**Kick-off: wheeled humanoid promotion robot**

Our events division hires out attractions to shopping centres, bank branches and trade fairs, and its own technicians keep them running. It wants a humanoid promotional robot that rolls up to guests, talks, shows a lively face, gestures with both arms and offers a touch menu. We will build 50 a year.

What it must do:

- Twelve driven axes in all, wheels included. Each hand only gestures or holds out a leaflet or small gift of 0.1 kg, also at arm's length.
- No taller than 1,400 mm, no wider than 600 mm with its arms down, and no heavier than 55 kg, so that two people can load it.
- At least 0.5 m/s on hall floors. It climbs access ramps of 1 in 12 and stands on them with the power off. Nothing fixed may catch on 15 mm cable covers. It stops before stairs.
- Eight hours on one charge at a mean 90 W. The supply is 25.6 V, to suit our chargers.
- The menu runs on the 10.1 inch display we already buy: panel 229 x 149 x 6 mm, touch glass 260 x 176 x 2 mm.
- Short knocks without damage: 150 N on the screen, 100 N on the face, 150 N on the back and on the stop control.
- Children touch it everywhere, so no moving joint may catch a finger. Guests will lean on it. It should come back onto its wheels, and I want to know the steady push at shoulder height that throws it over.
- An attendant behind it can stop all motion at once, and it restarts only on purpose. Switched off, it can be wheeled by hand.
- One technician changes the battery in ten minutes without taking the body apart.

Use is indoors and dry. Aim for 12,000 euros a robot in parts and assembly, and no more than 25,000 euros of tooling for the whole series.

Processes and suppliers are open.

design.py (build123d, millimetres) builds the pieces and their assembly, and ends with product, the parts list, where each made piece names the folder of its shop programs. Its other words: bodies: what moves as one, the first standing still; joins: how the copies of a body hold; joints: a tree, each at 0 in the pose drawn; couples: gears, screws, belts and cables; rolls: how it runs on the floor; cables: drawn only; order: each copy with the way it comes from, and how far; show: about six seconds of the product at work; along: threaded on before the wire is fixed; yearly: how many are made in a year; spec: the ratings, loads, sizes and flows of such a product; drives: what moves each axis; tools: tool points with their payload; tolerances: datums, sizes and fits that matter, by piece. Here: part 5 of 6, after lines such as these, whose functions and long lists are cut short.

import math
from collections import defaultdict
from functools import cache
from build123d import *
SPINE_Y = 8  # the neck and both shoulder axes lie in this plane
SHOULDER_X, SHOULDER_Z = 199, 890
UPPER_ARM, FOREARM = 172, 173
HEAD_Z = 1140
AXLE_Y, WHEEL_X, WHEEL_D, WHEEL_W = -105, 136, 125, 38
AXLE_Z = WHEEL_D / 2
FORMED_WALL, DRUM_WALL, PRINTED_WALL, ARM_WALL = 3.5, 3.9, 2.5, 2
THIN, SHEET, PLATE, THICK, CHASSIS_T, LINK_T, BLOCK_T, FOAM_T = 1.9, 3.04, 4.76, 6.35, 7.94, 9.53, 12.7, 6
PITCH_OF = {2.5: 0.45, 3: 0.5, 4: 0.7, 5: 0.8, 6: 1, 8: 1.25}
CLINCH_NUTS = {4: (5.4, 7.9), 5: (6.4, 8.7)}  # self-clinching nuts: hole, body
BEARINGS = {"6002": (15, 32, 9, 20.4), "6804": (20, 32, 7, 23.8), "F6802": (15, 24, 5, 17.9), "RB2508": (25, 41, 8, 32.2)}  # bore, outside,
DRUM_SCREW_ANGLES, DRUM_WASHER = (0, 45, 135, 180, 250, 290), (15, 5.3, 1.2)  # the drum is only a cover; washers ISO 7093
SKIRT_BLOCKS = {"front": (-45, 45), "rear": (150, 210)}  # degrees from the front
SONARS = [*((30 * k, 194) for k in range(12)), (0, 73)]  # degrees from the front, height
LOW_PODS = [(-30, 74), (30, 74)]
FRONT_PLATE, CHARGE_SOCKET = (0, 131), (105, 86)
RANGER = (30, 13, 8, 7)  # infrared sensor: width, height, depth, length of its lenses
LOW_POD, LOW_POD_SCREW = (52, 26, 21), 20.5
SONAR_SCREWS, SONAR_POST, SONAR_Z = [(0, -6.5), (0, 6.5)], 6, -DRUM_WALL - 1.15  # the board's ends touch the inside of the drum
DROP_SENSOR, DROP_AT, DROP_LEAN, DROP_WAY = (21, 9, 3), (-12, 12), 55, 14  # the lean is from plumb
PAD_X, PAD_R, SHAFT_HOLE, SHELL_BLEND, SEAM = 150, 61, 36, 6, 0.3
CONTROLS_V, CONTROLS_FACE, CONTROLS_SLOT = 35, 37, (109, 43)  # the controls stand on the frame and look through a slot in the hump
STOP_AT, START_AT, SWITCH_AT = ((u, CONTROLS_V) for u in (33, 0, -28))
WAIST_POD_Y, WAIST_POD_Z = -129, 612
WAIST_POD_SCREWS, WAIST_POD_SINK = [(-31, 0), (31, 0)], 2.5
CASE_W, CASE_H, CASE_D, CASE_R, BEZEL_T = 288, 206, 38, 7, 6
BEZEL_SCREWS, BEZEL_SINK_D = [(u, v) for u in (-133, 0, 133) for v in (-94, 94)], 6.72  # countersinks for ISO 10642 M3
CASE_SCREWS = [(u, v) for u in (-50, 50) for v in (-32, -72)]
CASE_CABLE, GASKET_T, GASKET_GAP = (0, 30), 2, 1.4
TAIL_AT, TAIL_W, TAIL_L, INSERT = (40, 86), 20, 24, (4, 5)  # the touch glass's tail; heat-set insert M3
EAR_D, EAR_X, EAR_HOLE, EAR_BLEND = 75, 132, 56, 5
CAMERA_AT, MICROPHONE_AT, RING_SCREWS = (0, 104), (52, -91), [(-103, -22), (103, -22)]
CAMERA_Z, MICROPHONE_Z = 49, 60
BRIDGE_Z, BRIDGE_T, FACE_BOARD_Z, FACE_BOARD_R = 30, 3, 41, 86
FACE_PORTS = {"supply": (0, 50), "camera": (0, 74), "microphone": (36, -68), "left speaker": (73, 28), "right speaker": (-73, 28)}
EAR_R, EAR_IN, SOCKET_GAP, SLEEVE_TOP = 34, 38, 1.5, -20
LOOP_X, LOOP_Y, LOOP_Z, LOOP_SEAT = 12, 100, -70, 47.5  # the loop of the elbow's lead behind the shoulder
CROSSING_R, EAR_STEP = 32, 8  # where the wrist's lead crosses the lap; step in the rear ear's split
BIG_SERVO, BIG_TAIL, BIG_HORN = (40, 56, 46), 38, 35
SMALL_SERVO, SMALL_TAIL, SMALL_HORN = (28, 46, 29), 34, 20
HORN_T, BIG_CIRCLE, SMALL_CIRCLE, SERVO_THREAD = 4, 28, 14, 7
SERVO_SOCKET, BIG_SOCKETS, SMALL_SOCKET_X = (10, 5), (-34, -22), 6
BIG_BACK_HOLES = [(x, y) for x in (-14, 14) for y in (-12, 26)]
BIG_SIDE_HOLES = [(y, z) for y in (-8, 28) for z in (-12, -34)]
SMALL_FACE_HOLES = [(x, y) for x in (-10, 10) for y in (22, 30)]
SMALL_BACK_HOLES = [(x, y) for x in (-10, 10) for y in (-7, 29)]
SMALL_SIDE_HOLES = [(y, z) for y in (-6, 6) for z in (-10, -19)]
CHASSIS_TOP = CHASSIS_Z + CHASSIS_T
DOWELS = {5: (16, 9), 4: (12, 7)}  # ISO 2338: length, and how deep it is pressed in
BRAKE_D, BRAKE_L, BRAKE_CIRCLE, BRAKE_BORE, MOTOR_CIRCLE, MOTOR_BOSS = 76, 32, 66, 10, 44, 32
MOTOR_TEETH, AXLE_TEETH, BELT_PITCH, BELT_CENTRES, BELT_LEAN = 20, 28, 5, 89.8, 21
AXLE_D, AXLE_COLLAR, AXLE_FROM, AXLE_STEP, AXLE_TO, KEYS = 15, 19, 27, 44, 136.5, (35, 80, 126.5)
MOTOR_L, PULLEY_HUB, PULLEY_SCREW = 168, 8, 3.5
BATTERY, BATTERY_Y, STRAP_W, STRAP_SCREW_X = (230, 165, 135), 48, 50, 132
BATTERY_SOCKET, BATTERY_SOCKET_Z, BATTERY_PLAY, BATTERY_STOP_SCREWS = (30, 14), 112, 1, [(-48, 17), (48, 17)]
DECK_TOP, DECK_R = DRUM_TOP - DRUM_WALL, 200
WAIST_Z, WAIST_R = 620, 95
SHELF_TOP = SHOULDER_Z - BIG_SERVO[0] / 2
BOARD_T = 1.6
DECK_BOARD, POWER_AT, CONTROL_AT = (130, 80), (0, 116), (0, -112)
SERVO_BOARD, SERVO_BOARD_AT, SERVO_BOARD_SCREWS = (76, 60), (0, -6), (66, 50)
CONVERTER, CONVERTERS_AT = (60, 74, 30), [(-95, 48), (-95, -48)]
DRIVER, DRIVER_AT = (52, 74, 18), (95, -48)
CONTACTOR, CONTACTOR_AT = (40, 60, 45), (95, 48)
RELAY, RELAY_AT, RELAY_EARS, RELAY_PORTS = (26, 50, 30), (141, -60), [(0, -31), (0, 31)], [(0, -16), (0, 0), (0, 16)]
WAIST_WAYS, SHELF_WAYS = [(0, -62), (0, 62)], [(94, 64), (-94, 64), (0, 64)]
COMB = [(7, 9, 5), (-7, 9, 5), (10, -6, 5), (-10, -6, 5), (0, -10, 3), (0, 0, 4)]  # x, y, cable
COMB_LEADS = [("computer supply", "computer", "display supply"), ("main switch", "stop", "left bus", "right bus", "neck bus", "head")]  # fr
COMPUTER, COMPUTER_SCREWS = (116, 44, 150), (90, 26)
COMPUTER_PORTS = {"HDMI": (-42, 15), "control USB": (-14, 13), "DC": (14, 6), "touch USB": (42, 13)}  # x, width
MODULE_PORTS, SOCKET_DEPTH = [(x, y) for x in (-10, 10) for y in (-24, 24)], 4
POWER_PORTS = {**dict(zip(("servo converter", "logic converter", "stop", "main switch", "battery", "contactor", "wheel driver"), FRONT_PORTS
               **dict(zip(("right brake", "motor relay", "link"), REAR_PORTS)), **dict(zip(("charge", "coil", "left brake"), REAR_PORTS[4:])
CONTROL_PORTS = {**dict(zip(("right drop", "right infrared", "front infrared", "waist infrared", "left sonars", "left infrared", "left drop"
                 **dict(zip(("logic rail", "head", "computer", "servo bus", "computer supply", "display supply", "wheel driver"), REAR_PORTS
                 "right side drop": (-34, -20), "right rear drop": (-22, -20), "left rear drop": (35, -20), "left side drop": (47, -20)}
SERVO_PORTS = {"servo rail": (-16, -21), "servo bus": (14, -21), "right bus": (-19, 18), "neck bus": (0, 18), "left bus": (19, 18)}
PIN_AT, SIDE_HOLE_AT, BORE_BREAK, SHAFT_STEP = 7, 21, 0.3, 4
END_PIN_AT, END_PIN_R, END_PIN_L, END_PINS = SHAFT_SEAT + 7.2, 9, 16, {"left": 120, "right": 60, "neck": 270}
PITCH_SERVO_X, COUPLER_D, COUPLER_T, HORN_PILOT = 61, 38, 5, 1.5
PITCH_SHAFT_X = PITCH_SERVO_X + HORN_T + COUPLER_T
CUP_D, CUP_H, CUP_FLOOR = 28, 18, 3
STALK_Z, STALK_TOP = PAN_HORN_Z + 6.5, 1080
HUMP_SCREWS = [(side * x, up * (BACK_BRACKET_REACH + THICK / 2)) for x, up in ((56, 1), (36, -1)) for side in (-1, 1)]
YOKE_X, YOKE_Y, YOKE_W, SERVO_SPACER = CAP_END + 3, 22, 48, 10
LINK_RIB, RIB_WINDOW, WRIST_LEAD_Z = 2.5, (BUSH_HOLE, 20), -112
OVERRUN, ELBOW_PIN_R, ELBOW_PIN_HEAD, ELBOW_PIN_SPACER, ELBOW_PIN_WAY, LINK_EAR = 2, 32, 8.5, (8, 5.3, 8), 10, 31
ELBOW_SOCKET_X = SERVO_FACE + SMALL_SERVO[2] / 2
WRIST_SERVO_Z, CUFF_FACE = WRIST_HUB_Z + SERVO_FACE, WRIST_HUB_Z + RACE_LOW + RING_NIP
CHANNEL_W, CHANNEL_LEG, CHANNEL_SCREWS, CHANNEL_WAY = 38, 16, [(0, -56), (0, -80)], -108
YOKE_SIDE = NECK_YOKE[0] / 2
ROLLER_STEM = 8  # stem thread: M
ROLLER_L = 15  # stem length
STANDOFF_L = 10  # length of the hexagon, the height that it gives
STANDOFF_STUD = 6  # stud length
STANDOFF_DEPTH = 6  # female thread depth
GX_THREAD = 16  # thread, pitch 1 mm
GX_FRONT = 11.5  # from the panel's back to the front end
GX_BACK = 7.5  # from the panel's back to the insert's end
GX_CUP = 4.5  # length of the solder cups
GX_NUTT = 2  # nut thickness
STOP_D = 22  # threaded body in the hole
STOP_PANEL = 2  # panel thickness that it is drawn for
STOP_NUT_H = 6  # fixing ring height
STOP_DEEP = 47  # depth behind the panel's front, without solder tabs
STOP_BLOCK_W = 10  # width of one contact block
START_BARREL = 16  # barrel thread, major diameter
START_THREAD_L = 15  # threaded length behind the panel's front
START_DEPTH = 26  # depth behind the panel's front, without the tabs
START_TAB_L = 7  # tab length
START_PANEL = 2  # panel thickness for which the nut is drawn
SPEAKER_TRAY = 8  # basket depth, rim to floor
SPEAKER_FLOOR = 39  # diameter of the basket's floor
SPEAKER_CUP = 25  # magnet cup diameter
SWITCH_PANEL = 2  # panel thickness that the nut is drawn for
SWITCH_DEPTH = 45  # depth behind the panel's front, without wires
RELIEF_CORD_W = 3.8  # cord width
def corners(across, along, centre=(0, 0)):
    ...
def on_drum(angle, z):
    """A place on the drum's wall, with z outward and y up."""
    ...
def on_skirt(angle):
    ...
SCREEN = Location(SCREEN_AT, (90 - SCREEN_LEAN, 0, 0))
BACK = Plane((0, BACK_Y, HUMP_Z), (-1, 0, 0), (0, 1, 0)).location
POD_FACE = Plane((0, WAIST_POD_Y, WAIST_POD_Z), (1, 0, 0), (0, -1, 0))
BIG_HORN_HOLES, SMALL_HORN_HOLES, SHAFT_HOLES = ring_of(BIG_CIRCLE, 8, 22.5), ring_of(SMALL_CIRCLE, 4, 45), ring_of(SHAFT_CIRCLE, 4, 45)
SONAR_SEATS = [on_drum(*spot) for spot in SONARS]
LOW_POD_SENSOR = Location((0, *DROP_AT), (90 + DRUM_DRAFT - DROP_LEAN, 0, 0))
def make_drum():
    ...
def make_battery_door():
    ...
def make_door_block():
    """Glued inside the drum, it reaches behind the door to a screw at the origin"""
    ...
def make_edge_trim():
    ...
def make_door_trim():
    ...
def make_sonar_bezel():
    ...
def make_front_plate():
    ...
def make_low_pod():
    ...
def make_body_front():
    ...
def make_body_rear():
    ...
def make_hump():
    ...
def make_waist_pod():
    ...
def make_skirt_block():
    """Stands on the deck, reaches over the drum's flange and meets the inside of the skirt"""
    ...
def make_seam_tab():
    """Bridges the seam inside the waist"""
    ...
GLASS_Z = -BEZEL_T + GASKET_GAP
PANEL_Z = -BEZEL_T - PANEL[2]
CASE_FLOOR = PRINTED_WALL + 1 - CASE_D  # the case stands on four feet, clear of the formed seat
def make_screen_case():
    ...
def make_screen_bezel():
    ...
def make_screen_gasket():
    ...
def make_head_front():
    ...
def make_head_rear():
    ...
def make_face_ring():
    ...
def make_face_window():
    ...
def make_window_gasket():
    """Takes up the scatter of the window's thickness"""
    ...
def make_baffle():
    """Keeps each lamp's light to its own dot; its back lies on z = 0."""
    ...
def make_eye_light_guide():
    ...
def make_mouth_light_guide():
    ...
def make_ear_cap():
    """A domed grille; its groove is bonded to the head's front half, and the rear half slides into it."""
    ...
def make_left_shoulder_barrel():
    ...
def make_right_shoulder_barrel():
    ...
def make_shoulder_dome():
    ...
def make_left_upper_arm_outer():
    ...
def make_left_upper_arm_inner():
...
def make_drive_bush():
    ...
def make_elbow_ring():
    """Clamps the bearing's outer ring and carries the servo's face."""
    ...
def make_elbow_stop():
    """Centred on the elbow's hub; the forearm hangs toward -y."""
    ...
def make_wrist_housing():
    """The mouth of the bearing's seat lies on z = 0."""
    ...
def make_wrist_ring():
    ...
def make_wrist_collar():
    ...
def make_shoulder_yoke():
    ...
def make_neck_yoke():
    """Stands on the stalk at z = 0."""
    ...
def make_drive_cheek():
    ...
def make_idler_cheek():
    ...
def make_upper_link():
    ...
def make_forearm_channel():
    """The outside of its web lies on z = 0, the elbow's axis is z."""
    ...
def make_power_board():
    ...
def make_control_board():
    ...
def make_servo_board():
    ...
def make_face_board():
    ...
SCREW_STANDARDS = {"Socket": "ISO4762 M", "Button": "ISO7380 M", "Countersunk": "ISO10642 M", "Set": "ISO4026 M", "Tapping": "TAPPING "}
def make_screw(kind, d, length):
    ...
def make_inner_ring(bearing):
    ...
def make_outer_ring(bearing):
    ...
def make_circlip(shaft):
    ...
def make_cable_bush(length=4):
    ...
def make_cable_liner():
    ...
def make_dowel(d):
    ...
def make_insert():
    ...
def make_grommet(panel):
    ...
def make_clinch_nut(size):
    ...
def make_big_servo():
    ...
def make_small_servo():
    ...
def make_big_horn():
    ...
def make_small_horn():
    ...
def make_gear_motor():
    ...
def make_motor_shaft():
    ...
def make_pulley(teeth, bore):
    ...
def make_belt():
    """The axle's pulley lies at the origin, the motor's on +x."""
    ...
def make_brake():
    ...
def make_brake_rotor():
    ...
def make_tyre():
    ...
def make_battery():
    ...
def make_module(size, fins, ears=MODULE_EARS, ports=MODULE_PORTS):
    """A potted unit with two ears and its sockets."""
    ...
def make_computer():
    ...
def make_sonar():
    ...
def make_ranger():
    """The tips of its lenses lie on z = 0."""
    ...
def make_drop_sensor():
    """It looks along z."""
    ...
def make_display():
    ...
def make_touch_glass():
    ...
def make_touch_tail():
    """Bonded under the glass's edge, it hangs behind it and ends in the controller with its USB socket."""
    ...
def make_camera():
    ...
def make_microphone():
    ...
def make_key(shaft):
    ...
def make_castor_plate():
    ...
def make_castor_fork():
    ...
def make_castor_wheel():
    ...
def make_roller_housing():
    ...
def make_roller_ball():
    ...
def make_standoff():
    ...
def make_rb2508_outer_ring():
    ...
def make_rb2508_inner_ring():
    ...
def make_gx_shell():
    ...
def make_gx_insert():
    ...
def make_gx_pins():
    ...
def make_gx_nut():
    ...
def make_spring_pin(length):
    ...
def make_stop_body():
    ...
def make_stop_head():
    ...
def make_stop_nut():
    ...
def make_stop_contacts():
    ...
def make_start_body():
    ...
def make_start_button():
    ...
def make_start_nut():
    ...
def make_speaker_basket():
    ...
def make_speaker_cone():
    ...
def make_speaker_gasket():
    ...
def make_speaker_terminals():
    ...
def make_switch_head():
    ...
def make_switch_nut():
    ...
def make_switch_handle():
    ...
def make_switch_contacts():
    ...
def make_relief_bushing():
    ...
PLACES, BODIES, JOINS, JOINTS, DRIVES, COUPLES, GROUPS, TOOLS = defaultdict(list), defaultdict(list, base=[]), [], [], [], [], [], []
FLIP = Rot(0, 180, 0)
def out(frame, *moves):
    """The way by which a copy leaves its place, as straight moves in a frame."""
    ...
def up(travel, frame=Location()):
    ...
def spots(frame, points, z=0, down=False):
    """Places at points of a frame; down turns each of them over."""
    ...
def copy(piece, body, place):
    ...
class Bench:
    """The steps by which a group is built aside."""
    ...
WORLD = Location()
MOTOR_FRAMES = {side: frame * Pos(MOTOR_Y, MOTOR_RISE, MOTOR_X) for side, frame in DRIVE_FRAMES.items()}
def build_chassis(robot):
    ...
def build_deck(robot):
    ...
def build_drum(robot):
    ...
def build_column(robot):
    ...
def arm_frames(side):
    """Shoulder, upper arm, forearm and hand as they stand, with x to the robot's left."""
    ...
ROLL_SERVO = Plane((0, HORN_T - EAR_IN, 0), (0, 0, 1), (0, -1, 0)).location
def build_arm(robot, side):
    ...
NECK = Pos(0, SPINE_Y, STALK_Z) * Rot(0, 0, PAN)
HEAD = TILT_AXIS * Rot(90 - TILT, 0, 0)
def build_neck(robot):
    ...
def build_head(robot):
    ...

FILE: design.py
def build_shells(robot):
    blocks = robot.many("Skirt block", "base", [Rot(0, 0, a) for angles in SKIRT_BLOCKS.values() for a in angles], 30)
    robot.screws("Socket", "M5x20", "base", spots(WORLD, SKIRT_SCREWS, DECK_TOP + 14))
    bench = Bench("body front")
    front = bench.put("Body front", "base", WORLD)
    JOINS.extend([foot, front, "glue"] for foot in blocks[:2])
    for tab in (Pos(0, 0, 675), Pos(0, 0, 720) * FLIP):
        bench.put("Seam tab", "base", tab, out(tab, (-15, 0, 0), (0, 40, 0)), glue=front)
    pod = POD_FACE.location
    sensor = bench.put("Infrared sensor", "base", pod, up(40, pod))
    bench.put("Waist pod", "base", WORLD, up(60, pod), glue=sensor)
    bench.screws("Tapping", "2.9x32", "base", spots(pod, WAIST_POD_SCREWS, -WAIST_POD_SINK))
    robot.take(bench, out(WORLD, (0, -260, 0)))
    bench = Bench("screen case")
    case = bench.put("Screen case", "base", SCREEN)
    JOINS.extend([name, case, "press"] for name in bench.many("Insert M3", "base", spots(SCREEN, BEZEL_SCREWS, -BEZEL_T), 10))
    robot.take(bench, up(30, SCREEN))
    robot.screws("Button", "M5x12", "base", spots(SCREEN, CASE_SCREWS, CASE_FLOOR))
    for piece, z in (("Display", PANEL_Z), ("Screen gasket", (GASKET_GAP - GASKET_T) / 2 - BEZEL_T)):
        robot.put(piece, "base", SCREEN * Pos(0, 0, z), up(25, SCREEN))
    glass, _ = robot.step([copy("Touch glass", "base", SCREEN * Pos(0, 0, GLASS_Z)), copy("Touch controller", "base", SCREEN * Pos(*TAIL_AT, GLASS_Z))], up(35, SCREEN))
    robot.put("Screen bezel", "base", SCREEN, up(25, SCREEN), glue=glass)  # bonding tape
    robot.screws("Countersunk", "M3x10", "base", spots(SCREEN, BEZEL_SCREWS))
    robot.put("Body rear", "base", WORLD, out(WORLD, (0, 260, 0)))
    for angle in SKIRT_BLOCKS["rear"]:
        robot.screws("Tapping", "4.2x13", "base", [Pos(0, SEAM / 2, 0) * on_skirt(angle)])
    robot.put("Hump", "base", BACK, up(80, BACK))
    robot.screws("Button", "M4x12", "base", spots(BACK, HUMP_SCREWS, FORMED_WALL))


ROBOT = Bench("robot")
build_chassis(ROBOT)
build_deck(ROBOT)
build_drum(ROBOT)
build_column(ROBOT)
build_arm(ROBOT, "left")
build_arm(ROBOT, "right")
# The pitch servos float in their clearance holes and are screwed down last, once the couplers have centred them.
ROBOT.step([copy("Socket screw M3x12", "base", place) for place in spots(WORLD, PITCH_SERVO_SCREWS, SHELF_TOP - THICK, down=True)], out(WORLD, (0, 0, -80), (0, -150, 0)))
build_neck(ROBOT)
build_shells(ROBOT)
build_head(ROBOT)


# ---------------------------------------------------------------- Cables
# Battery rail, 25.6 V, 24 A peak: battery (own protection, 30 A fuse) > power board. Charging socket (4 A) > diode, which keeps the battery off its pins > 5 A fuse > battery.
# Switched rail, 25.6 V, 4 A: power board > 7.5 A fuse > main switch (push, off, on) > power board.
#   On > 5 A fuse > logic converter.
#   On > 3 A fuse > the stop button's two NC contacts > start button, or the hold relay's own contact > the coils of hold relay, contactor and motor relay (0.16 A).
#   Stop button, charger's plug and controller each drop the relay, and only the start button brings it back. The controller reads stop button, charger, drive rail and battery by the link.
#   The relay's second pole feeds the left and right brake (0.62 A each), which the controller opens while the robot rolls.
#   Push > 2 A fuse > both brakes, held open with the drives dead, so that the robot is wheeled by hand. The controller parks at 24 V, which leaves the charge for this.
# Drive rail, 25.6 V, 21 A peak: battery rail > contactor > power board.
#   10 A fuse > wheel driver > one pole each of the motor relay > left and right gear motor (limited to 3 A each, 5.5 N m at the wheel, and ramped to 1 m/s2; each six-core lead also brings its encoder back).
#     The motor relay drops with the contactor. Off, stopped or at push, both motors are open, so what they generate when the robot is wheeled reaches no driver or rail.
#   20 A fuse > servo converter.
# Servo rail, 24 V, 15 A, which is all ten servos at stall: servo converter > servo board > an RS-485 bus in three fused branches; each servo holds its own driver and encoder.
#   Left and right bus, 5 A fuse each (2 A with the arm level, 6.6 A at stall; 8 A sockets, cores of 0.5 mm2): shoulder pitch > shoulder roll > elbow > wrist.
#     Each roll servo's current limit is set to 5 N m outward and 1.5 N m inward, where the arm's weight helps: under 45 N in the armpit.
#   Neck bus, 3 A fuse (1.8 A at stall): pan > tilt.
# Logic rail, 12 V, 5 A: logic converter > control board > a fuse each for computer (2.1 A), display (0.4 A) and face board (1.2 A). The computer has no fan: air enters under the drum and by the skirt's grille, and leaves by the hump's vents.
#   The computer's HDMI goes to the display, one USB port to the touch controller and one to the control board's hub, which passes it on to the face board.
#   The face board feeds lamps, camera, microphone and both speakers.
# Sensor rail, 5 V, 0.75 A: control board > two I2C chains of sonars, four infrared sensors, six drop sensors, and the wheel driver's bus input.
CABLES, BEND = [], 3.8  # a bend's radius, in diameters


def cable(d, *legs, finish="black rubber"):
    """Each leg is (body, frame, corners); a corner's fourth number is its radius. Between legs the cable hangs free."""
    through = []
    for body, frame, way in legs:
        points = [(frame * Pos(*tuple(corner)[:3])).position for corner in way]
        ahead = [(b - a).normalized() for a, b in zip(points, points[1:])]
        stops = [(points[0], ahead[0])]
        for corner, point, before, after in zip(way[1:], points[1:], ahead, ahead[1:]):
            reach = (*corner, BEND * d)[3] * math.tan(math.radians(before.get_angle(after)) / 2)
            stops += [(point - before * reach, before), (point + after * reach, after)]
        through += [[body, list(point), list(along)] for point, along in (*stops, (points[-1], ahead[-1]))]
    CABLES.append({"d": d, "finish": finish, "through": through})


def wire(d, *way, **finish):
    cable(d, ("base", WORLD, way), **finish)


def hop(start, end, height, *round_by):
    """Up from one point, across at a height, and down to the other."""
    return [start, *((x, y, height) for x, y in (start[:2], *round_by, end[:2])), end]


def point_in(frame, *at):
    return tuple((frame * Pos(*at)).position)


def module_ports(at, size, ports=MODULE_PORTS):
    """A module's sockets; of four: right front, right rear, left front, left rear."""
    return [(at[0] + x, at[1] + y, DECK_TOP + size[2]) for x, y in ports]


POWER, CONTROL, SERVO = ({name: (at[0] + x, at[1] + y, DECK_TOP + STANDOFF_L + BOARD_T) for name, (x, y) in ports.items()}
                         for at, ports in ((POWER_AT, POWER_PORTS), (CONTROL_AT, CONTROL_PORTS), (SERVO_BOARD_AT, SERVO_PORTS)))
PC = {name: (x, 0, WAIST_Z + PLATE + COMPUTER[2] - SOCKET_DEPTH) for name, (x, _) in COMPUTER_PORTS.items()}


def up_the_column(port, x, y):
    return [port, (*port[:2], 420), (x, y, WAIST_Z - 40), (x, y, WAIST_Z + 40)]


def in_comb(name):
    (x, y), names = next(comb for comb in zip(WAIST_WAYS, COMB_LEADS) if name in comb[1])
    u, v, _ = COMB[names.index(name)]
    return x + u, y + v


def wire_supply():
    servo, logic = (module_ports(at, CONVERTER) for at in CONVERTERS_AT)
    driver, contactor = module_ports(DRIVER_AT, DRIVER), module_ports(CONTACTOR_AT, CONTACTOR)
    plug, (x, y, z) = (BATTERY_Y + BATTERY[1] / 2 - SOCKET_DEPTH, CHASSIS_TOP + THIN + BATTERY_SOCKET_Z), POWER["battery"]
    for way, colour in ((1, "red"), (-1, "black")):
        wire(5, (way * 5, *plug), (way * 5, 170, plug[1]), (way * 5, 170, 265), *hop((way * 5, 43, 265), (x, y - way * 3.6, z), 345 - way * 4), finish=f"{colour} plastic")
    wire(7, *hop(POWER["servo converter"], servo[1], 358))
    wire(5, *hop(POWER["logic converter"], logic[1], 385, (-65, 80)))
    wire(8, *hop(POWER["contactor"], contactor[3], 376))
    wire(4, *hop(POWER["coil"], contactor[1], 362))
    wire(7, *hop(POWER["wheel driver"], driver[1], 355, (65, 55)))
    wire(5, *hop(logic[2], CONTROL["logic rail"], 350))
    wire(7, *hop(servo[2], SERVO["servo rail"], 365))
    wire(3, *hop(CONTROL["servo bus"], SERVO["servo bus"], 335))
    wire(4, *hop(CONTROL["wheel driver"], driver[3], 365))
    wire(4, *hop(CONTROL["link"], POWER["link"], 402, (62, 125)))
    socket = on_drum(*CHARGE_SOCKET)
    wire(5, *hop(POWER["charge"], point_in(socket, 0, 0, -75), 340, (130, 102)), point_in(socket, 0, 0, -DRUM_WALL - GX_BACK - GX_CUP))
    stop, onward = (point_in(BACK, STOP_AT[0] - STOP_BLOCK_W / 2, CONTROLS_V + v, CONTROLS_FACE - STOP_DEEP) for v in (14, -14))
    switch = point_in(BACK, SWITCH_AT[0] + 10, CONTROLS_V + 15, CONTROLS_FACE - SWITCH_DEPTH)
    start = point_in(BACK, *START_AT, CONTROLS_FACE - START_DEPTH - START_TAB_L)
    for name, terminal in (("main switch", switch), ("stop", stop)):
        wire(5, *up_the_column(POWER[name], *in_comb(name))[:3], (*in_comb(name), terminal[2]), terminal)
    wire(3, onward, (onward[0], 88, onward[2]), (start[0], 88, start[2]), start)  # two cores of the stop button's lead run on
    for side, way in SIDES.items():
        wire(4, *hop(POWER[f"{side} brake"], (way * 158, 31, 80), 328, (way * 138, 100)), (way * 20, -30, AXLE_Z), (way * 20, AXLE_Y + BRAKE_D / 2, AXLE_Z))
    left, right = ([point_in(frame, 0, rise, z - MOTOR_L) for rise, z in ((0, SOCKET_DEPTH), (0, -28), (65, -28))] for frame in MOTOR_FRAMES.values())
    wire(6, *left, *hop((78, -118, 235), driver[0], 350))
    wire(6, *right, *hop((91, -120, 255), driver[2], 350))
    *poles, coil = module_ports(RELAY_AT, RELAY, RELAY_PORTS)
    wire(4, *hop(POWER["motor relay"], coil, 367, (70, 112), (133, 70)))
    for (x, y, z), pole, height in zip((driver[2], driver[0]), poles, (345, 357)):  # one power core of each motor runs from its plug through the relay and back
        wire(3, *hop((x + 4.7, y, z), pole, height))

def wire_sensors():
    def behind(number, side, *corners):
        """From one of a sonar's two sockets into the drum."""
        return [point_in(SONAR_SEATS[number], 3 * side, rise, z) for rise, z in ((0, SONAR_Z - 8), *(corners or [(0, -28)]))]

    for near in (0, 1, 2, 3, 5, 6, 8, 9, 10):
        wire(3, *behind(near, 1), *behind(near + 1, -1)[::-1])
    fold = [point_in(on_drum(222, SONARS[7][1]), 0, rise, -28) for rise in (-65, 60)]  # slack, so that the door is laid aside before it is unplugged
    wire(3, *behind(7, 1, (0, -28), (-65, -28)), *fold, *behind(8, -1, (0, -28), (60, -28))[::-1])
    wire(3, *hop(CONTROL["right sonars"], (-91, -119, SONARS[11][1]), 328), *behind(11, 1, (0, -40))[::-1])
    wire(3, *hop(CONTROL["left sonars"], (76, -125, 270), 344, (58, -141)), (27, -194, 215), (27, -194, SONARS[12][1]), *behind(12, 1, (0, -20))[::-1])
    wire(3, *behind(12, -1, (0, -20)), (-27, -194, SONARS[12][1]), (-27, -194, SONARS[0][1]), *behind(0, -1, (0, -20))[::-1])
    length, plate = RANGER[2] + RANGER[3], on_drum(*FRONT_PLATE)
    for spot, side in zip(LOW_PODS, ("right", "left")):
        way, pod, (_, low, ahead) = SIDES[side], on_drum(*spot), point_in(LOW_POD_SENSOR, 0, 1, -DROP_SENSOR[2] / 2)
        wire(3, *hop(CONTROL[f"{side} infrared"], (way * 81, -128, 260), 336), (way * 36, -185, 205), (way * 36, -185, spot[1]), point_in(pod, 0, 0, -35), point_in(pod, 0, 0, LOW_POD[2] - length))
        wire(2.5, *hop(CONTROL[f"{side} drop"], (way * 87, -130, 250), 328), (way * 42, -191, 195), (way * 42, -191, spot[1] + low), point_in(pod, 0, low, -35), point_in(pod, 0, low, ahead))
        for name, x, height, by in (("side", 164, 373, 135), ("rear", 160, 377, 122)):
            inside, socket = (point_in(TIP_STOP_SEATS[f"{side} {name}"] * TIP_STOP_SENSOR, 0, 0, -back) for back in (48, DROP_SENSOR[2] / 2))
            wire(2.5, *hop(CONTROL[f"{side} {name} drop"], (way * x, 38, inside[2]), height, (way * by, -75)), inside, socket)
    wire(3, *hop(CONTROL["front infrared"], (-78, -120, 272), 344), (0, -200, 215), point_in(plate, 0, 35, -30), point_in(plate, 0, 0, -30), point_in(plate, 0, 0, -DRUM_WALL - RANGER[2]))
    wire(3, CONTROL["waist infrared"], (*CONTROL["waist infrared"][:2], 370), (0, -85, 540), (0, -85, WAIST_POD_Z), (0, WAIST_POD_Y + length, WAIST_POD_Z))


def wire_computer():
    def into_screen(x, u, v, depth):
        """Up beside the screen's bracket, across and in by the hole in its seat."""
        _, y, z = turn = point_in(SCREEN, CASE_CABLE[0] + u, CASE_CABLE[1] + v, -depth)
        return [(x, y, 830), (x, y, z), turn]

    for name, port in (("computer", "control USB"), ("computer supply", "DC")):
        wire(5, *up_the_column(CONTROL[name], *in_comb(name))[:3], *hop(in_comb(name), PC[port], 815)[1:])
    feed = [*up_the_column(CONTROL["display supply"], *in_comb("display supply"))[:3], (*in_comb("display supply"), 760)]
    for d, start, way in ((6, [PC["HDMI"], (*PC["HDMI"][:2], 810)], -1), (5, feed, 1)):
        wire(d, *start, *into_screen(way * 80, way * 5, -4, 80), point_in(SCREEN, CASE_CABLE[0] + way * 5, CASE_CABLE[1] - 4, PANEL_Z - 8))
    level = GLASS_Z - TAIL_L + 4
    wire(3, PC["touch USB"], (*PC["touch USB"][:2], 810), *into_screen(90, 0, 6, 70),
         *(point_in(SCREEN, u, v, level) for u, v in ((CASE_CABLE[0], CASE_CABLE[1] + 6), (TAIL_AT[0], TAIL_AT[1] - 25), (TAIL_AT[0], TAIL_AT[1] - 3))))


def wire_arm(side):
    way, (at_shoulder, at_upper, at_fore, _) = SIDES[side], arm_frames(side)
    shoulder, upper, fore = (f"{side} {link}" for link in ("shoulder", "upper arm", "forearm"))

    def sided(*corners):
        return [(way * x, *rest) for x, *rest in corners]

    (feed, onward), tail = (PITCH_SERVO_X + z for z in BIG_SOCKETS), SPINE_Y + BIG_TAIL - SOCKET_DEPTH
    wire(5, *up_the_column(SERVO[f"{side} bus"], *in_comb(f"{side} bus")), *sided((94, 66, 825), (94, 66, SHOULDER_Z), (feed, 74, SHOULDER_Z), (feed, tail, SHOULDER_Z)))
    mouth = PITCH_SHAFT_X + SIDE_HOLE_AT - SHOULDER_X - 1.8
    cable(4, ("base", WORLD, sided((onward, tail, SHOULDER_Z), (onward, 63, SHOULDER_Z), (onward + 5, 63, SHOULDER_Z + 28))),
          (shoulder, at_shoulder, sided((mouth, 0, 28), (mouth, 0, -2), (mouth + 30, 0, -2), (mouth + 50, 0, 0), (SOCKET_DEPTH - BIG_TAIL, 0, 0))))
    x, z = ELBOW_SOCKET_X, SMALL_TAIL - SOCKET_DEPTH - UPPER_ARM
    cable(RELIEF_CORD_W, (shoulder, at_shoulder * ROLL_SERVO, [(0, 0, SOCKET_DEPTH - BIG_SERVO[2]), (0, 0, -2 * EAR_IN)]),
          (upper, at_upper, sided((0, 55, 0), (0, LOOP_Y, 0, 35), (LOOP_X, LOOP_Y, LOOP_Z, 35), (LOOP_X, 33, LOOP_Z), (x, -SMALL_SOCKET_X, LOOP_Z), (x, -SMALL_SOCKET_X, z))))
    cable(3, (upper, at_upper, sided(*hop((x, SMALL_SOCKET_X, z), (x, CROSSING_R, -UPPER_ARM), WRIST_LEAD_Z), (-22, CROSSING_R, -UPPER_ARM))),
          (fore, at_fore, sided((-36, 0, -18), (-36, 0, CHANNEL_WAY), (0, 0, CHANNEL_WAY), (0, 0, WRIST_SERVO_Z + SMALL_SERVO[2] - SOCKET_DEPTH))))


def wire_head():
    tail, z = SPINE_Y + SMALL_TAIL - SOCKET_DEPTH, SHELF_TOP + SMALL_SERVO[2] / 2
    mouth, axis, x = SIDE_HOLE_AT - 1, HEAD_Z - STALK_Z, YOKE_SIDE - SMALL_SERVO[2] / 2
    wire(3, *up_the_column(SERVO["neck bus"], *in_comb("neck bus")), (SMALL_SOCKET_X, 58, 830), (SMALL_SOCKET_X, 58, z), (SMALL_SOCKET_X, tail, z))
    cable(3, ("base", WORLD, [(-SMALL_SOCKET_X, tail, z), (-SMALL_SOCKET_X, 60, z), (-SMALL_SOCKET_X, 62, z + 16)]),
          ("neck", NECK, [(-2.2, 22, mouth), (-2.2, -1, mouth), (-2.2, -1, 60), (0, 2.5, 105), (2.2, 0, STALK_L - 20), (2.2, 0, STALK_L + 13, 10.5), (x, SMALL_SOCKET_X, STALK_L + 15, 10.5), (x, SMALL_SOCKET_X, axis - SMALL_TAIL + SOCKET_DEPTH)]))
    cable(4, ("base", WORLD, [*hop(CONTROL["head"], (0, 45), 390)[:3], (*in_comb("head"), WAIST_Z - 40), (*in_comb("head"), z + 16)]),
          ("neck", NECK, [(1.7, 22, mouth), (1.7, -2.5, mouth), (1.7, -2.5, 60), (0, -2, 105), (-1.7, 0, STALK_L - 20), (-1.7, 0, STALK_L + 15), (-1.7, 10, axis - 15), (-1.7, 10, axis)]),
          ("head", HEAD, [(*FACE_PORTS["supply"], 20), (*FACE_PORTS["supply"], FACE_BOARD_Z)]))
    cable(3, ("head", HEAD, hop((*CAMERA_AT, CAMERA_Z), (*FACE_PORTS["camera"], FACE_BOARD_Z), 22)))
    cable(2.5, ("head", HEAD, hop((*MICROPHONE_AT, MICROPHONE_Z - 4.5), (*FACE_PORTS["microphone"], FACE_BOARD_Z), 22)))
    for side, way in SIDES.items():
        port, y = FACE_PORTS[f"{side} speaker"], -(SPEAKER_FLOOR + SPEAKER_CUP) / 4
        cable(2.5, ("head", HEAD, [(way * (EAR_X - SPEAKER_TRAY - 1.2), y, 0), (way * 105, y, 0), (*port, 0), (*port, FACE_BOARD_Z)]))


wire_supply()
wire_sensors()
wire_computer()
wire_arm("left")
wire_arm("right")
wire_head()


# ---------------------------------------------------------------- What each piece is
GLOSS, BRIGHT, ANODISED = "#141414 paint", "aluminium", "black anodised"
MADE = {
    ("ABS", GLOSS): ["Drum", "Battery door", "Body front", "Body rear", "Hump"],
    ("PA12", GLOSS): ["Sonar bezel", "Front plate", "Low pod", "Waist pod", "Screen case", "Screen bezel", "Head front", "Head rear", "Face ring", "Left shoulder barrel", "Right shoulder barrel", "Shoulder dome",
                      "Left upper arm outer", "Left upper arm inner", "Right upper arm outer", "Right upper arm inner", "Forearm outer", "Forearm inner", "Left hand", "Right hand", "Hand plate"],
    ("PA12", "#2c2c2e paint"): ["Ear cap"],
    ("PA12", "black plastic"): ["Skirt block", "Seam tab", "Baffle", "Door block", "Belt guard", "Belt hood", "Tip stop"],
    ("resin", "#5a5cff plastic"): ["Eye light guide", "Mouth light guide"],
    ("acrylic", "clear smoked black"): ["Face window"],
    ("foam", "black foam"): ["Screen gasket", "Window gasket", "Battery pad", "Cable comb"],
    ("mild steel S235", "zinc steel"): ["Chassis", "Brake block", "Motor bracket", "Battery tray", "Battery strap", "Battery stop", "Screen bracket", "Bearing keeper"],
    ("mild steel S235", GLOSS): ["Control panel"],
    ("structural steel S355", "zinc steel"): ["Shoulder yoke"],
    ("steel C45", "blackened steel"): ["Axle", "Shoulder shaft"],
    ("free-cutting steel 11SMnPb30", "blackened steel"): ["Hub core", "Drive bush"],
    ("aluminium 5052-H32", BRIGHT): ["Back bracket", "Neck yoke", "Drive cheek", "Idler cheek", "Forearm channel"],
    ("aluminium 6061-T6", BRIGHT): ["Wheel block", "Wheel hub", "Wheel spacer", "Pillar", "Roller post", "Deck", "Waist plate", "Shoulder plate", "Bearing housing", "Bearing spacer",
                                    "Pitch coupler", "Pan coupler", "Idler pin", "Joint hub", "Wrist collar", "Upper link", "Elbow ring", "Elbow stop", "Wrist housing", "Wrist ring", "Neck bracket"],
    ("aluminium 6061-T6", ANODISED): ["Wheel face", "Neck stalk", "Idler cap"],
    ("aluminium 6063-T6", BRIGHT): ["Lower post", "Upper post"],
    ("FR4", "green"): ["Power board", "Control board", "Servo board", "Face board"],
}


def bought(name, material, finish, grams, threads=(), **more):
    return {"bought": name, "material": material, "finish": finish, "grams": grams, **({"threads": list(threads)} if threads else {}), **more}


def thread(d, start, end, male=False, pitch=None):
    return {"male": male, "d": d, "pitch": pitch or PITCH_OF[d], "from": list(start), "to": list(end)}


def upright_threads(d, at, start, end):
    return [thread(d, (x, y, start), (x, y, end)) for x, y in at]


def servo_threads(d, size, back, sides):
    across = [thread(d, (way * size[0] / 2, y, z), (way * (size[0] / 2 - SERVO_THREAD), y, z)) for way in (-1, 1) for y, z in sides]
    return across + upright_threads(d, back, -size[2], SERVO_THREAD - size[2])


BIG = "brushless bus servo 24 V, rated 3.4 N m, 10.6 N m and 2.4 A at stall, 300:1 steel gears, 12-bit absolute encoder, 8 A sockets, 40 x 56 x 46"
SMALL = "brushless bus servo 24 V, rated 1.3 N m, 4.1 N m and 0.9 A at stall, 350:1 steel gears, 12-bit absolute encoder, 8 A sockets, 28 x 46 x 29"
MOTOR = "planetary gear motor 56 mm, 24 V 60 W, 25:1, 120 rpm, 3 N m, encoder"
BRAKE = "spring-applied brake 2 N m, 24 V, bore 10, 76 x 32"
CASTOR = "swivel castor, top plate 77 x 67, 75 x 25 polyurethane, 75 kg"
STOP = "emergency stop button 22 mm, 40 mm head, twist release, 2 NC"
START = "panel push button 16 mm, momentary, flush, 3 A"
SWITCH = "panel selector switch 22 mm, 3 positions, maintained, 2 NO"
ROLLER = "ball castor with stem 40, M8 x 15, nylon ball, 50 kg"
TOUCH = "capacitive touch glass 260 x 176 x 2 with tail and USB controller, 5 V"
RACES = {"F6802": ("flanged ball bearing F6802 2RS, 15 x 24 x 5", 3, 5), "RB2508": ("crossed roller bearing 25 x 41 x 8, split outer ring, 3.83 kN", 21, 29)}
SOCKET = "GX aviation connector, 16 mm panel socket, 3 pins, 125 V, 7 A"
SPEAKER = "small loudspeaker 50 x 16, 8 ohm, 1 W"
BOUGHT = {
    "Big servo": bought(BIG, "aluminium", ANODISED, 185, servo_threads(3, BIG_SERVO, BIG_BACK_HOLES, BIG_SIDE_HOLES)),
    "Big horn": bought(BIG, "steel", "steel", 30, upright_threads(3, BIG_HORN_HOLES, HORN_T, 0.2)),
    "Small servo": bought(SMALL, "aluminium", ANODISED, 88, servo_threads(2.5, SMALL_SERVO, SMALL_BACK_HOLES, SMALL_SIDE_HOLES) + upright_threads(2.5, SMALL_FACE_HOLES, 0, -SERVO_THREAD)),
    "Small horn": bought(SMALL, "steel", "steel", 12, upright_threads(2.5, SMALL_HORN_HOLES, HORN_T, 0.2)),
    "Gear motor": bought(MOTOR, "steel", "steel", 1720, upright_threads(5, MOTOR_HOLES, 0, -10)),
    "Gear motor shaft": bought(MOTOR, "steel C45", "steel", 35),
    "Brake": bought(BRAKE, "mild steel S235", "zinc steel", 597),
    "Brake rotor": bought(BRAKE, "steel", "blackened steel", 53),
    "Axle pulley": bought("timing pulley HTD 5M, 28 teeth, 15 mm belt, bore 15, keyway", "aluminium 6061", BRIGHT, 78, [thread(4, (0, AXLE_D, PULLEY_SCREW), (0, AXLE_D / 2, PULLEY_SCREW))]),
    "Motor pulley": bought("timing pulley HTD 5M, 20 teeth, 15 mm belt, bore 12", "aluminium 6061", BRIGHT, 36, [thread(4, (0, 12, PULLEY_SCREW), (0, 6, PULLEY_SCREW))]),
    "Belt": bought("timing belt round-tooth 5 mm, 15 wide, endless, 300 long, 60 teeth", "rubber", "black rubber", 15, flexible=True),
    "Tyre": bought("solid rubber tyre 125 x 38 for a rim of 102", "rubber", "black rubber", 165),
    "Edge trim": bought("rubber U-channel edge trim with gripping lips, for 3 to 6 mm, 1190 long", "rubber EPDM", "black rubber", 75),
    "Door trim": bought("rubber U-channel edge trim with gripping lips, for 3 to 6 mm, 330 long", "rubber EPDM", "black rubber", 20),
    "Castor plate": bought(CASTOR, "zinc steel", "zinc steel", 153),
    "Castor fork": bought(CASTOR, "zinc steel", "zinc steel", 194),
    "Castor wheel": bought(CASTOR, "rubber", "grey", 87),
    "Key": bought("parallel key DIN6885 A 5 x 5 x 16, steel C45", "steel C45", "bright steel", 2.9),
    "Brake key": bought("parallel key DIN6885 A 3 x 3 x 10, steel C45", "steel C45", "bright steel", 0.65),
    "Nose roller housing": bought(ROLLER, "zinc steel", "zinc steel", 342.5, [thread(ROLLER_STEM, (0, 0, 0), (0, 0, ROLLER_L), True)]),
    "Nose roller ball": bought(ROLLER, "PA6", "black plastic", 38.2),
    **{f"Dowel {d}": {"bought": f"ISO2338 {d}x{length}"} for d, (length, _) in DOWELS.items()},
    "Insert M3": {"bought": f"INSERT M3x{INSERT[1]}"},
    "Axle washer": bought("large washer ISO 7094 M6, 22 x 2", "steel", "zinc steel", 5.4),
    "Drum washer": bought("large washer ISO 7093 M5, 15 x 1.2", "steel", "zinc steel", 1.5),
    "End pin spacer": bought("steel round spacer M5 x 8, plain, outside 8", "steel", "zinc steel", 1.8),
    "Circlip 15": bought("shaft circlip DIN 471 15 x 1, groove 14.3 x 1.1", "spring steel", "blackened spring steel", 0.7),
    "Circlip 20": bought("shaft circlip DIN 471 20 x 1.2, groove 19 x 1.3", "spring steel", "blackened spring steel", 1.3),
    **{f"Spring pin 4x{length}": bought(f"slotted spring pin ISO 8752 4 x {length}, heavy duty, 11.24 kN", "spring steel", "oiled spring steel", grams) for length, grams in ((16, 0.9), (20, 1.2), (28, 1.6))},
    "Cable bush": bought("slit rubber cable bush for a hole of 12, bore 9", "rubber", "black rubber", 0.3),
    "Short cable bush": bought("slit rubber cable bush for a hole of 12 in a 2 mm panel, bore 9", "rubber", "black rubber", 0.25),
    "Strain relief": bought("strain relief bushing, hole 8 x 7.3, round cord 3.8", "PA6", "black plastic", 0.54),
    **{f"Grommet {panel}": bought(f"rubber grommet for a 34 mm hole, 34 x 28, {panel} mm panel", "rubber", "black rubber", 5, flexible=True) for panel in (THICK, CHASSIS_T)},
    **{f"Clinch nut M{size}": {"bought": f"CLINCH M{size}"} for size in CLINCH_NUTS},
    "Cable liner": bought("slit silicone cable bush 11.3 x 8 x 21", "silicone", "black rubber", 1.2),
    "Servo spacer": bought("aluminium round spacer M3 x 10, plain, outside 6", "aluminium", BRIGHT, 0.6),
    "Standoff": bought("male-female hexagon standoff M3 x 10 + 6, 5.5 across flats, brass", "brass", "brass", 2.23, [thread(3, (0, 0, -0.75), (0, 0, -STANDOFF_STUD), True), thread(3, (0, 0, STANDOFF_L), (0, 0, STANDOFF_L - STANDOFF_DEPTH))]),
    "Battery": bought("LiFePO4 battery pack 25.6 V 36 Ah with protection board, thermistor, 30 A fuse and XT90 socket", "ABS", "#27406b plastic", 8000),
    "Servo converter": bought("DC-DC converter 24 V to 24 V 15 A, buck-boost, potted", "aluminium", BRIGHT, 280),
    "Logic converter": bought("DC-DC converter 24 V to 12 V 5 A, potted", "aluminium", BRIGHT, 260),
    "Wheel driver": bought("two-channel DC motor driver 24 V 2 x 15 A with encoder inputs", "aluminium", ANODISED, 90),
    "Contactor": bought("DC contactor 50 A, coil 24 V", "PA6", "black plastic", 190),
    "Motor relay": bought("two-pole power relay, 2 NO, 10 A at 30 V DC, coil 24 V 0.9 W, flange mount", "PA6", "black plastic", 55),
    "Computer": bought("fanless computer 12 V 25 W with DC inlet, HDMI, two USB ports and wireless link", "aluminium", "dark grey paint", 950, upright_threads(4, corners(*COMPUTER_SCREWS), 0, 8)),
    "Sonar": bought("ultrasonic range sensor module 5 V, two 16 mm cans, addressable I2C", "aluminium", BRIGHT, 9),
    "Infrared sensor": bought("infrared distance sensor 5 V, 10 to 80 cm", "ABS", "dark grey plastic", 4),
    "Drop sensor": bought("time-of-flight distance sensor 5 V, 1 to 50 cm, pulse output", "FR4", "black plastic", 1),
    "Display": bought("LCD display 10.1 inch 1280 x 800 with HDMI driver board, 12 V 5 W", "glass", "#666ca8 plastic", 290),
    "Touch glass": bought(TOUCH, "glass", "clear", 225),
    "Touch controller": bought(TOUCH, "FR4", "green", 2),
    "Speaker basket": bought(SPEAKER, "zinc steel", "zinc steel", 36),
    "Speaker cone": bought(SPEAKER, "paper or polyester film", "black", 0.5, flexible=True),
    "Speaker gasket": bought(SPEAKER, "grey board", "grey", 0.38),
    "Speaker terminals": bought(SPEAKER, "epoxy board with solder pads", "green", 0.1),
    "Camera": bought("USB camera module 1280 x 720, 5 V, 10 mm barrel", "aluminium", ANODISED, 4),
    "Microphone": bought("electret microphone 9.7 x 4.5", "aluminium", BRIGHT, 0.7),
    "Charge socket shell": bought(SOCKET, "zinc alloy, nickel plated", "nickel", 9.6, [thread(GX_THREAD, (0, 0, 0), (0, 0, GX_FRONT), True, 1)]),
    "Charge socket insert": bought(SOCKET, "phenolic", "black plastic", 1.2),
    "Charge socket pins": bought(SOCKET, "brass, silver plated", "brass", 1.36),
    "Charge socket nut": bought(SOCKET, "brass, nickel plated", "nickel", 1.4, [thread(GX_THREAD, (0, 0, 2), (0, 0, 2 + GX_NUTT), False, 1)]),
    "Start button body": bought(START, "stainless steel 304", "stainless steel", 13.7, [thread(START_BARREL, (0, 0, 0), (0, 0, -START_THREAD_L), True, 1)]),
    "Start button cap": bought(START, "stainless steel 304", "stainless steel", 2.3),
    "Start button nut": bought(START, "nickel brass", "nickel", 2.4, [thread(START_BARREL, (0, 0, -START_PANEL), (0, 0, -START_PANEL - 3), False, 1)]),
    "Stop button head": bought(STOP, "PA6", "red plastic", 14),
    "Main switch knob": bought(SWITCH, "PA6", "black plastic", 7),
    "Stop button body": bought(STOP, "PA6", "black plastic", 14, [thread(STOP_D, (0, 0, -13), (0, 0, -0.5), True, 1.5)]),
    "Stop button nut": bought(STOP, "PA6", "grey plastic", 4, [thread(STOP_D, (0, 0, -STOP_PANEL - STOP_NUT_H), (0, 0, -STOP_PANEL), False, 1.5)]),
    "Stop button contacts": bought(STOP, "PA6", "grey plastic", 28),
    "Main switch body": bought(SWITCH, "PA6", "black plastic", 12, [thread(22, (0, 0, -SWITCH_PANEL), (0, 0, -16), True, 1.5)]),
    "Main switch nut": bought(SWITCH, "PA6", "grey plastic", 2.5, [thread(22, (0, 0, -SWITCH_PANEL), (0, 0, -6.9), False, 1.5)]),
    "Main switch contacts": bought(SWITCH, "PA6", "grey plastic", 31),
}
for number in BEARINGS:
    for k, race in enumerate(("inner", "outer"), 1):
        BOUGHT[f"Bearing {number} {race}"] = bought(RACES[number][0], "steel", "steel", RACES[number][k]) if number in RACES else {"bought": f"BEARING {number}"}
for screw_name in (name for name in PLACES if " screw " in name):
    screw_kind, _, screw_size = screw_name.split()
    BOUGHT[screw_name] = {"bought": SCREW_STANDARDS[screw_kind] + screw_size}


def placed(piece, part):
    return [place * part for place in PLACES[piece]]


if __name__ == "__main__":
    assembly = Compound(children=[
        *placed("Chassis", make_chassis()),  # Chassis
        *placed("Grommet 7.94", make_grommet(CHASSIS_T)),  # Grommet 7.94
        *placed("Axle", make_axle()),  # Axle
        *placed("Key", make_key(AXLE_D)),  # Key
        *placed("Axle pulley", make_pulley(AXLE_TEETH, AXLE_D)),  # Axle pulley
        *placed("Belt", make_belt()),  # Belt
        *placed("Circlip 15", make_circlip(15)),  # Circlip 15
        *placed("Bearing 6002 outer", make_outer_ring("6002")),  # Bearing 6002 outer
        *placed("Bearing 6002 inner", make_inner_ring("6002")),  # Bearing 6002 inner
        *placed("Brake block", make_brake_block()),  # Brake block
        *placed("Wheel block", make_wheel_block()),  # Wheel block
        *placed("Dowel 5", make_dowel(5)),  # Dowel 5
        *placed("Brake key", make_key(BRAKE_BORE)),  # Brake key
        *placed("Brake", make_brake()),  # Brake
        *placed("Brake rotor", make_brake_rotor()),  # Brake rotor
        *placed("Motor bracket", make_motor_bracket()),  # Motor bracket
        *placed("Gear motor", make_gear_motor()),  # Gear motor
        *placed("Gear motor shaft", make_motor_shaft()),  # Gear motor shaft
        *placed("Motor pulley", make_pulley(MOTOR_TEETH, 12)),  # Motor pulley
        *placed("Belt hood", make_belt_hood()),  # Belt hood
        *placed("Belt guard", make_belt_guard()),  # Belt guard
        *placed("Wheel hub", make_wheel_hub()),  # Wheel hub
        *placed("Tyre", make_tyre()),  # Tyre
        *placed("Wheel face", make_wheel_face()),  # Wheel face
        *placed("Wheel spacer", make_wheel_spacer()),  # Wheel spacer
        *placed("Axle washer", sleeve(22, 6.6, 2)),  # Axle washer
        *placed("Castor plate", make_castor_plate()),  # Castor plate
        *placed("Castor fork", make_castor_fork()),  # Castor fork
        *placed("Castor wheel", make_castor_wheel()),  # Castor wheel
        *placed("Roller post", make_roller_post()),  # Roller post
        *placed("Nose roller housing", make_roller_housing()),  # Nose roller housing
        *placed("Nose roller ball", make_roller_ball()),  # Nose roller ball
        *placed("Tip stop", make_tip_stop()),  # Tip stop
        *placed("Pillar", make_pillar()),  # Pillar
        *placed("Battery tray", make_battery_tray()),  # Battery tray
        *placed("Battery", make_battery()),  # Battery
        *placed("Battery strap", make_battery_strap()),  # Battery strap
        *placed("Battery pad", make_battery_pad()),  # Battery pad
        *placed("Battery stop", make_battery_stop()),  # Battery stop
        *placed("Deck", make_deck()),  # Deck
        *placed("Grommet 6.35", make_grommet(THICK)),  # Grommet 6.35
        *placed("Standoff", make_standoff()),  # Standoff
        *placed("Power board", make_power_board()),  # Power board
        *placed("Control board", make_control_board()),  # Control board
        *placed("Servo board", make_servo_board()),  # Servo board
        *placed("Servo converter", make_module(CONVERTER, 7)),  # Servo converter
        *placed("Logic converter", make_module(CONVERTER, 7)),  # Logic converter
        *placed("Wheel driver", make_module(DRIVER, 6)),  # Wheel driver
        *placed("Contactor", make_module(CONTACTOR, 1)),  # Contactor
        *placed("Motor relay", make_module(RELAY, 0, RELAY_EARS, RELAY_PORTS)),  # Motor relay
        *placed("Lower post", make_lower_post()),  # Lower post
        *placed("Drum", make_drum()),  # Drum
        *placed("Edge trim", make_edge_trim()),  # Edge trim
        *placed("Drum washer", sleeve(*DRUM_WASHER)),  # Drum washer
        *placed("Sonar bezel", make_sonar_bezel()),  # Sonar bezel
        *placed("Sonar", make_sonar()),  # Sonar
        *placed("Door block", make_door_block()),  # Door block
        *placed("Front plate", make_front_plate()),  # Front plate
        *placed("Infrared sensor", make_ranger()),  # Infrared sensor
        *placed("Low pod", make_low_pod()),  # Low pod
        *placed("Drop sensor", make_drop_sensor()),  # Drop sensor
        *placed("Charge socket shell", make_gx_shell()),  # Charge socket shell
        *placed("Charge socket insert", make_gx_insert()),  # Charge socket insert
        *placed("Charge socket pins", make_gx_pins()),  # Charge socket pins
        *placed("Charge socket nut", make_gx_nut()),  # Charge socket nut
        *placed("Battery door", make_battery_door()),  # Battery door
        *placed("Door trim", make_door_trim()),  # Door trim
        *placed("Waist plate", make_waist_plate()),  # Waist plate
        *placed("Cable comb", make_cable_comb()),  # Cable comb
        *placed("Upper post", make_upper_post()),  # Upper post
        *placed("Computer", make_computer()),  # Computer
        *placed("Shoulder plate", make_shoulder_plate()),  # Shoulder plate
        *placed("Bearing housing", make_bearing_housing()),  # Bearing housing
        *placed("Bearing 6804 outer", make_outer_ring("6804")),  # Bearing 6804 outer
        *placed("Bearing 6804 inner", make_inner_ring("6804")),  # Bearing 6804 inner
        *placed("Bearing spacer", make_bearing_spacer()),  # Bearing spacer
        *placed("Bearing keeper", make_bearing_keeper()),  # Bearing keeper
        *placed("Dowel 4", make_dowel(4)),  # Dowel 4
        *placed("Screen bracket", make_screen_bracket()),  # Screen bracket
        *placed("Clinch nut M5", make_clinch_nut(5)),  # Clinch nut M5
        *placed("Back bracket", make_back_bracket()),  # Back bracket
        *placed("Clinch nut M4", make_clinch_nut(4)),  # Clinch nut M4
        *placed("Control panel", make_control_panel()),  # Control panel
        *placed("Start button body", make_start_body()),  # Start button body
        *placed("Start button cap", make_start_button()),  # Start button cap
        *placed("Start button nut", make_start_nut()),  # Start button nut
        *placed("Shoulder shaft", make_shoulder_shaft()),  # Shoulder shaft
        *placed("Shoulder yoke", make_shoulder_yoke()),  # Shoulder yoke
        *placed("Cable bush", make_cable_bush()),  # Cable bush
        *placed("Idler pin", make_idler_pin()),  # Idler pin
        *placed("Cable liner", make_cable_liner()),  # Cable liner
        *placed("Servo spacer", sleeve(6, 3.2, SERVO_SPACER)),  # Servo spacer
        *placed("Big servo", make_big_servo()),  # Big servo
        *placed("Big horn", make_big_horn()),  # Big horn
        *placed("Left shoulder barrel", make_left_shoulder_barrel()),  # Left shoulder barrel
        *placed("Spring pin 4x16", make_spring_pin(END_PIN_L)),  # Spring pin 4x16
        *placed("Shoulder dome", make_shoulder_dome()),  # Shoulder dome
        *placed("Upper link", make_upper_link()),  # Upper link
        *placed("Bearing RB2508 outer", make_rb2508_outer_ring()),  # Bearing RB2508 outer
        *placed("Bearing RB2508 inner", make_rb2508_inner_ring()),  # Bearing RB2508 inner
        *placed("Hub core", make_hub_core()),  # Hub core
        *placed("Elbow ring", make_elbow_ring()),  # Elbow ring
        *placed("Drive bush", make_drive_bush()),  # Drive bush
        *placed("Small servo", make_small_servo()),  # Small servo
        *placed("Small horn", make_small_horn()),  # Small horn
        *placed("Left upper arm outer", make_left_upper_arm_outer()),  # Left upper arm outer
        *placed("Strain relief", make_relief_bushing()),  # Strain relief
        *placed("Left upper arm inner", make_left_upper_arm_inner()),  # Left upper arm inner
        *placed("Idler cap", make_idler_cap()),  # Idler cap
        *placed("Short cable bush", make_cable_bush(2.6)),  # Short cable bush
        *placed("Bearing F6802 outer", make_outer_ring("F6802")),  # Bearing F6802 outer
        *placed("Bearing F6802 inner", make_inner_ring("F6802")),  # Bearing F6802 inner
        *placed("Forearm outer", make_forearm_outer()),  # Forearm outer
        *placed("Joint hub", make_joint_hub()),  # Joint hub
        *placed("End pin spacer", sleeve(*ELBOW_PIN_SPACER)),  # End pin spacer
        *placed("Elbow stop", make_elbow_stop()),  # Elbow stop
        *placed("Wrist housing", make_wrist_housing()),  # Wrist housing
        *placed("Forearm channel", make_forearm_channel()),  # Forearm channel
        *placed("Forearm inner", make_forearm_inner()),  # Forearm inner
        *placed("Wrist ring", make_wrist_ring()),  # Wrist ring
        *placed("Wrist collar", make_wrist_collar()),  # Wrist collar
        *placed("Left hand", make_left_hand()),  # Left hand
        *placed("Hand plate", make_hand_plate()),  # Hand plate
        *placed("Circlip 20", make_circlip(20)),  # Circlip 20
        *placed("Pitch coupler", make_pitch_coupler()),  # Pitch coupler
        *placed("Spring pin 4x20", make_spring_pin(20)),  # Spring pin 4x20
        *placed("Right shoulder barrel", make_right_shoulder_barrel()),  # Right shoulder barrel
        *placed("Right upper arm outer", make_right_upper_arm_outer()),  # Right upper arm outer
        *placed("Right upper arm inner", make_right_upper_arm_inner()),  # Right upper arm inner
        *placed("Right hand", make_right_hand()),  # Right hand
        *placed("Pan coupler", make_pan_coupler()),  # Pan coupler
        *placed("Neck stalk", make_neck_stalk()),  # Neck stalk
        *placed("Neck bracket", make_neck_bracket()),  # Neck bracket
        *placed("Spring pin 4x28", make_spring_pin(CUP_D)),  # Spring pin 4x28
        *placed("Neck yoke", make_neck_yoke()),  # Neck yoke
        *placed("Idler cheek", make_idler_cheek()),  # Idler cheek
        *placed("Drive cheek", make_drive_cheek()),  # Drive cheek
        *placed("Skirt block", make_skirt_block()),  # Skirt block
        *placed("Body front", make_body_front()),  # Body front
        *placed("Seam tab", make_seam_tab()),  # Seam tab
        *placed("Waist pod", make_waist_pod()),  # Waist pod

        *placed("Screen case", make_screen_case()),  # Screen case
        *placed("Insert M3", make_insert()),  # Insert M3
        *placed("Display", make_display()),  # Display
        *placed("Screen gasket", make_screen_gasket()),  # Screen gasket
        *placed("Touch glass", make_touch_glass()),  # Touch glass
        *placed("Touch controller", make_touch_tail()),  # Touch controller
        *placed("Screen bezel", make_screen_bezel()),  # Screen bezel
        *placed("Body rear", make_body_rear()),  # Body rear
        *placed("Hump", make_hump()),  # Hump
        *placed("Stop button body", make_stop_body()),  # Stop button body
        *placed("Stop button head", make_stop_head()),  # Stop button head
        *placed("Stop button nut", make_stop_nut()),  # Stop button nut
        *placed("Stop button contacts", make_stop_contacts()),  # Stop button contacts
        *placed("Main switch body", make_switch_head()),  # Main switch body
        *placed("Main switch knob", make_switch_handle()),  # Main switch knob
        *placed("Main switch nut", make_switch_nut()),  # Main switch nut
        *placed("Main switch contacts", make_switch_contacts()),  # Main switch contacts
        *placed("Head front", make_head_front()),  # Head front
        *placed("Baffle", make_baffle()),  # Baffle
        *placed("Eye light guide", make_eye_light_guide()),  # Eye light guide
        *placed("Mouth light guide", make_mouth_light_guide()),  # Mouth light guide
        *placed("Face board", make_face_board()),  # Face board
        *placed("Window gasket", make_window_gasket()),  # Window gasket
        *placed("Face window", make_face_window()),  # Face window
        *placed("Face ring", make_face_ring()),  # Face ring
        *placed("Camera", make_camera()),  # Camera
        *placed("Microphone", make_microphone()),  # Microphone
        *placed("Ear cap", make_ear_cap()),  # Ear cap
        *placed("Speaker gasket", make_speaker_gasket()),  # Speaker gasket
        *placed("Speaker basket", make_speaker_basket()),  # Speaker basket
        *placed("Speaker cone", make_speaker_cone()),  # Speaker cone
        *placed("Speaker terminals", make_speaker_terminals()),  # Speaker terminals
        *placed("Head rear", make_head_rear()),  # Head rear
        *placed("Button screw M3x10", make_screw("Button", 3, 10)),  # Button screw M3x10
        *placed("Button screw M3x6", make_screw("Button", 3, 6)),  # Button screw M3x6
        *placed("Button screw M4x10", make_screw("Button", 4, 10)),  # Button screw M4x10
        *placed("Button screw M4x12", make_screw("Button", 4, 12)),  # Button screw M4x12
        *placed("Button screw M4x8", make_screw("Button", 4, 8)),  # Button screw M4x8
        *placed("Button screw M5x10", make_screw("Button", 5, 10)),  # Button screw M5x10
        *placed("Button screw M5x12", make_screw("Button", 5, 12)),  # Button screw M5x12
        *placed("Button screw M8x10", make_screw("Button", 8, 10)),  # Button screw M8x10
        *placed("Button screw M8x20", make_screw("Button", 8, 20)),  # Button screw M8x20
        *placed("Countersunk screw M3x10", make_screw("Countersunk", 3, 10)),  # Countersunk screw M3x10
        *placed("Countersunk screw M3x6", make_screw("Countersunk", 3, 6)),  # Countersunk screw M3x6
        *placed("Set screw M4x6", make_screw("Set", 4, 6)),  # Set screw M4x6
        *placed("Socket screw M2.5x12", make_screw("Socket", 2.5, 12)),  # Socket screw M2.5x12
        *placed("Socket screw M2.5x14", make_screw("Socket", 2.5, 14)),  # Socket screw M2.5x14
        *placed("Socket screw M2.5x6", make_screw("Socket", 2.5, 6)),  # Socket screw M2.5x6
        *placed("Socket screw M2.5x8", make_screw("Socket", 2.5, 8)),  # Socket screw M2.5x8
        *placed("Socket screw M3x12", make_screw("Socket", 3, 12)),  # Socket screw M3x12
        *placed("Socket screw M3x18", make_screw("Socket", 3, 18)),  # Socket screw M3x18
        *placed("Socket screw M3x22", make_screw("Socket", 3, 22)),  # Socket screw M3x22
        *placed("Socket screw M3x8", make_screw("Socket", 3, 8)),  # Socket screw M3x8
        *placed("Socket screw M4x40", make_screw("Socket", 4, 40)),  # Socket screw M4x40
        *placed("Socket screw M5x10", make_screw("Socket", 5, 10)),  # Socket screw M5x10
        *placed("Socket screw M5x14", make_screw("Socket", 5, 14)),  # Socket screw M5x14
        *placed("Socket screw M5x16", make_screw("Socket", 5, 16)),  # Socket screw M5x16
        *placed("Socket screw M5x20", make_screw("Socket", 5, 20)),  # Socket screw M5x20
        *placed("Socket screw M5x30", make_screw("Socket", 5, 30)),  # Socket screw M5x30
        *placed("Socket screw M6x10", make_screw("Socket", 6, 10)),  # Socket screw M6x10
        *placed("Socket screw M6x12", make_screw("Socket", 6, 12)),  # Socket screw M6x12
        *placed("Socket screw M6x16", make_screw("Socket", 6, 16)),  # Socket screw M6x16
        *placed("Socket screw M6x20", make_screw("Socket", 6, 20)),  # Socket screw M6x20
        *placed("Tapping screw 2.2x6.5", make_screw("Tapping", 2.2, 6.5)),  # Tapping screw 2.2x6.5
        *placed("Tapping screw 2.9x13", make_screw("Tapping", 2.9, 13)),  # Tapping screw 2.9x13
        *placed("Tapping screw 2.9x16", make_screw("Tapping", 2.9, 16)),  # Tapping screw 2.9x16
        *placed("Tapping screw 2.9x25", make_screw("Tapping", 2.9, 25)),  # Tapping screw 2.9x25
        *placed("Tapping screw 2.9x32", make_screw("Tapping", 2.9, 32)),  # Tapping screw 2.9x32
        *placed("Tapping screw 2.9x6.5", make_screw("Tapping", 2.9, 6.5)),  # Tapping screw 2.9x6.5
        *placed("Tapping screw 2.9x8", make_screw("Tapping", 2.9, 8)),  # Tapping screw 2.9x8
        *placed("Tapping screw 2.9x9.5", make_screw("Tapping", 2.9, 9.5)),  # Tapping screw 2.9x9.5
        *placed("Tapping screw 4.2x13", make_screw("Tapping", 4.2, 13)),  # Tapping screw 4.2x13
    ])
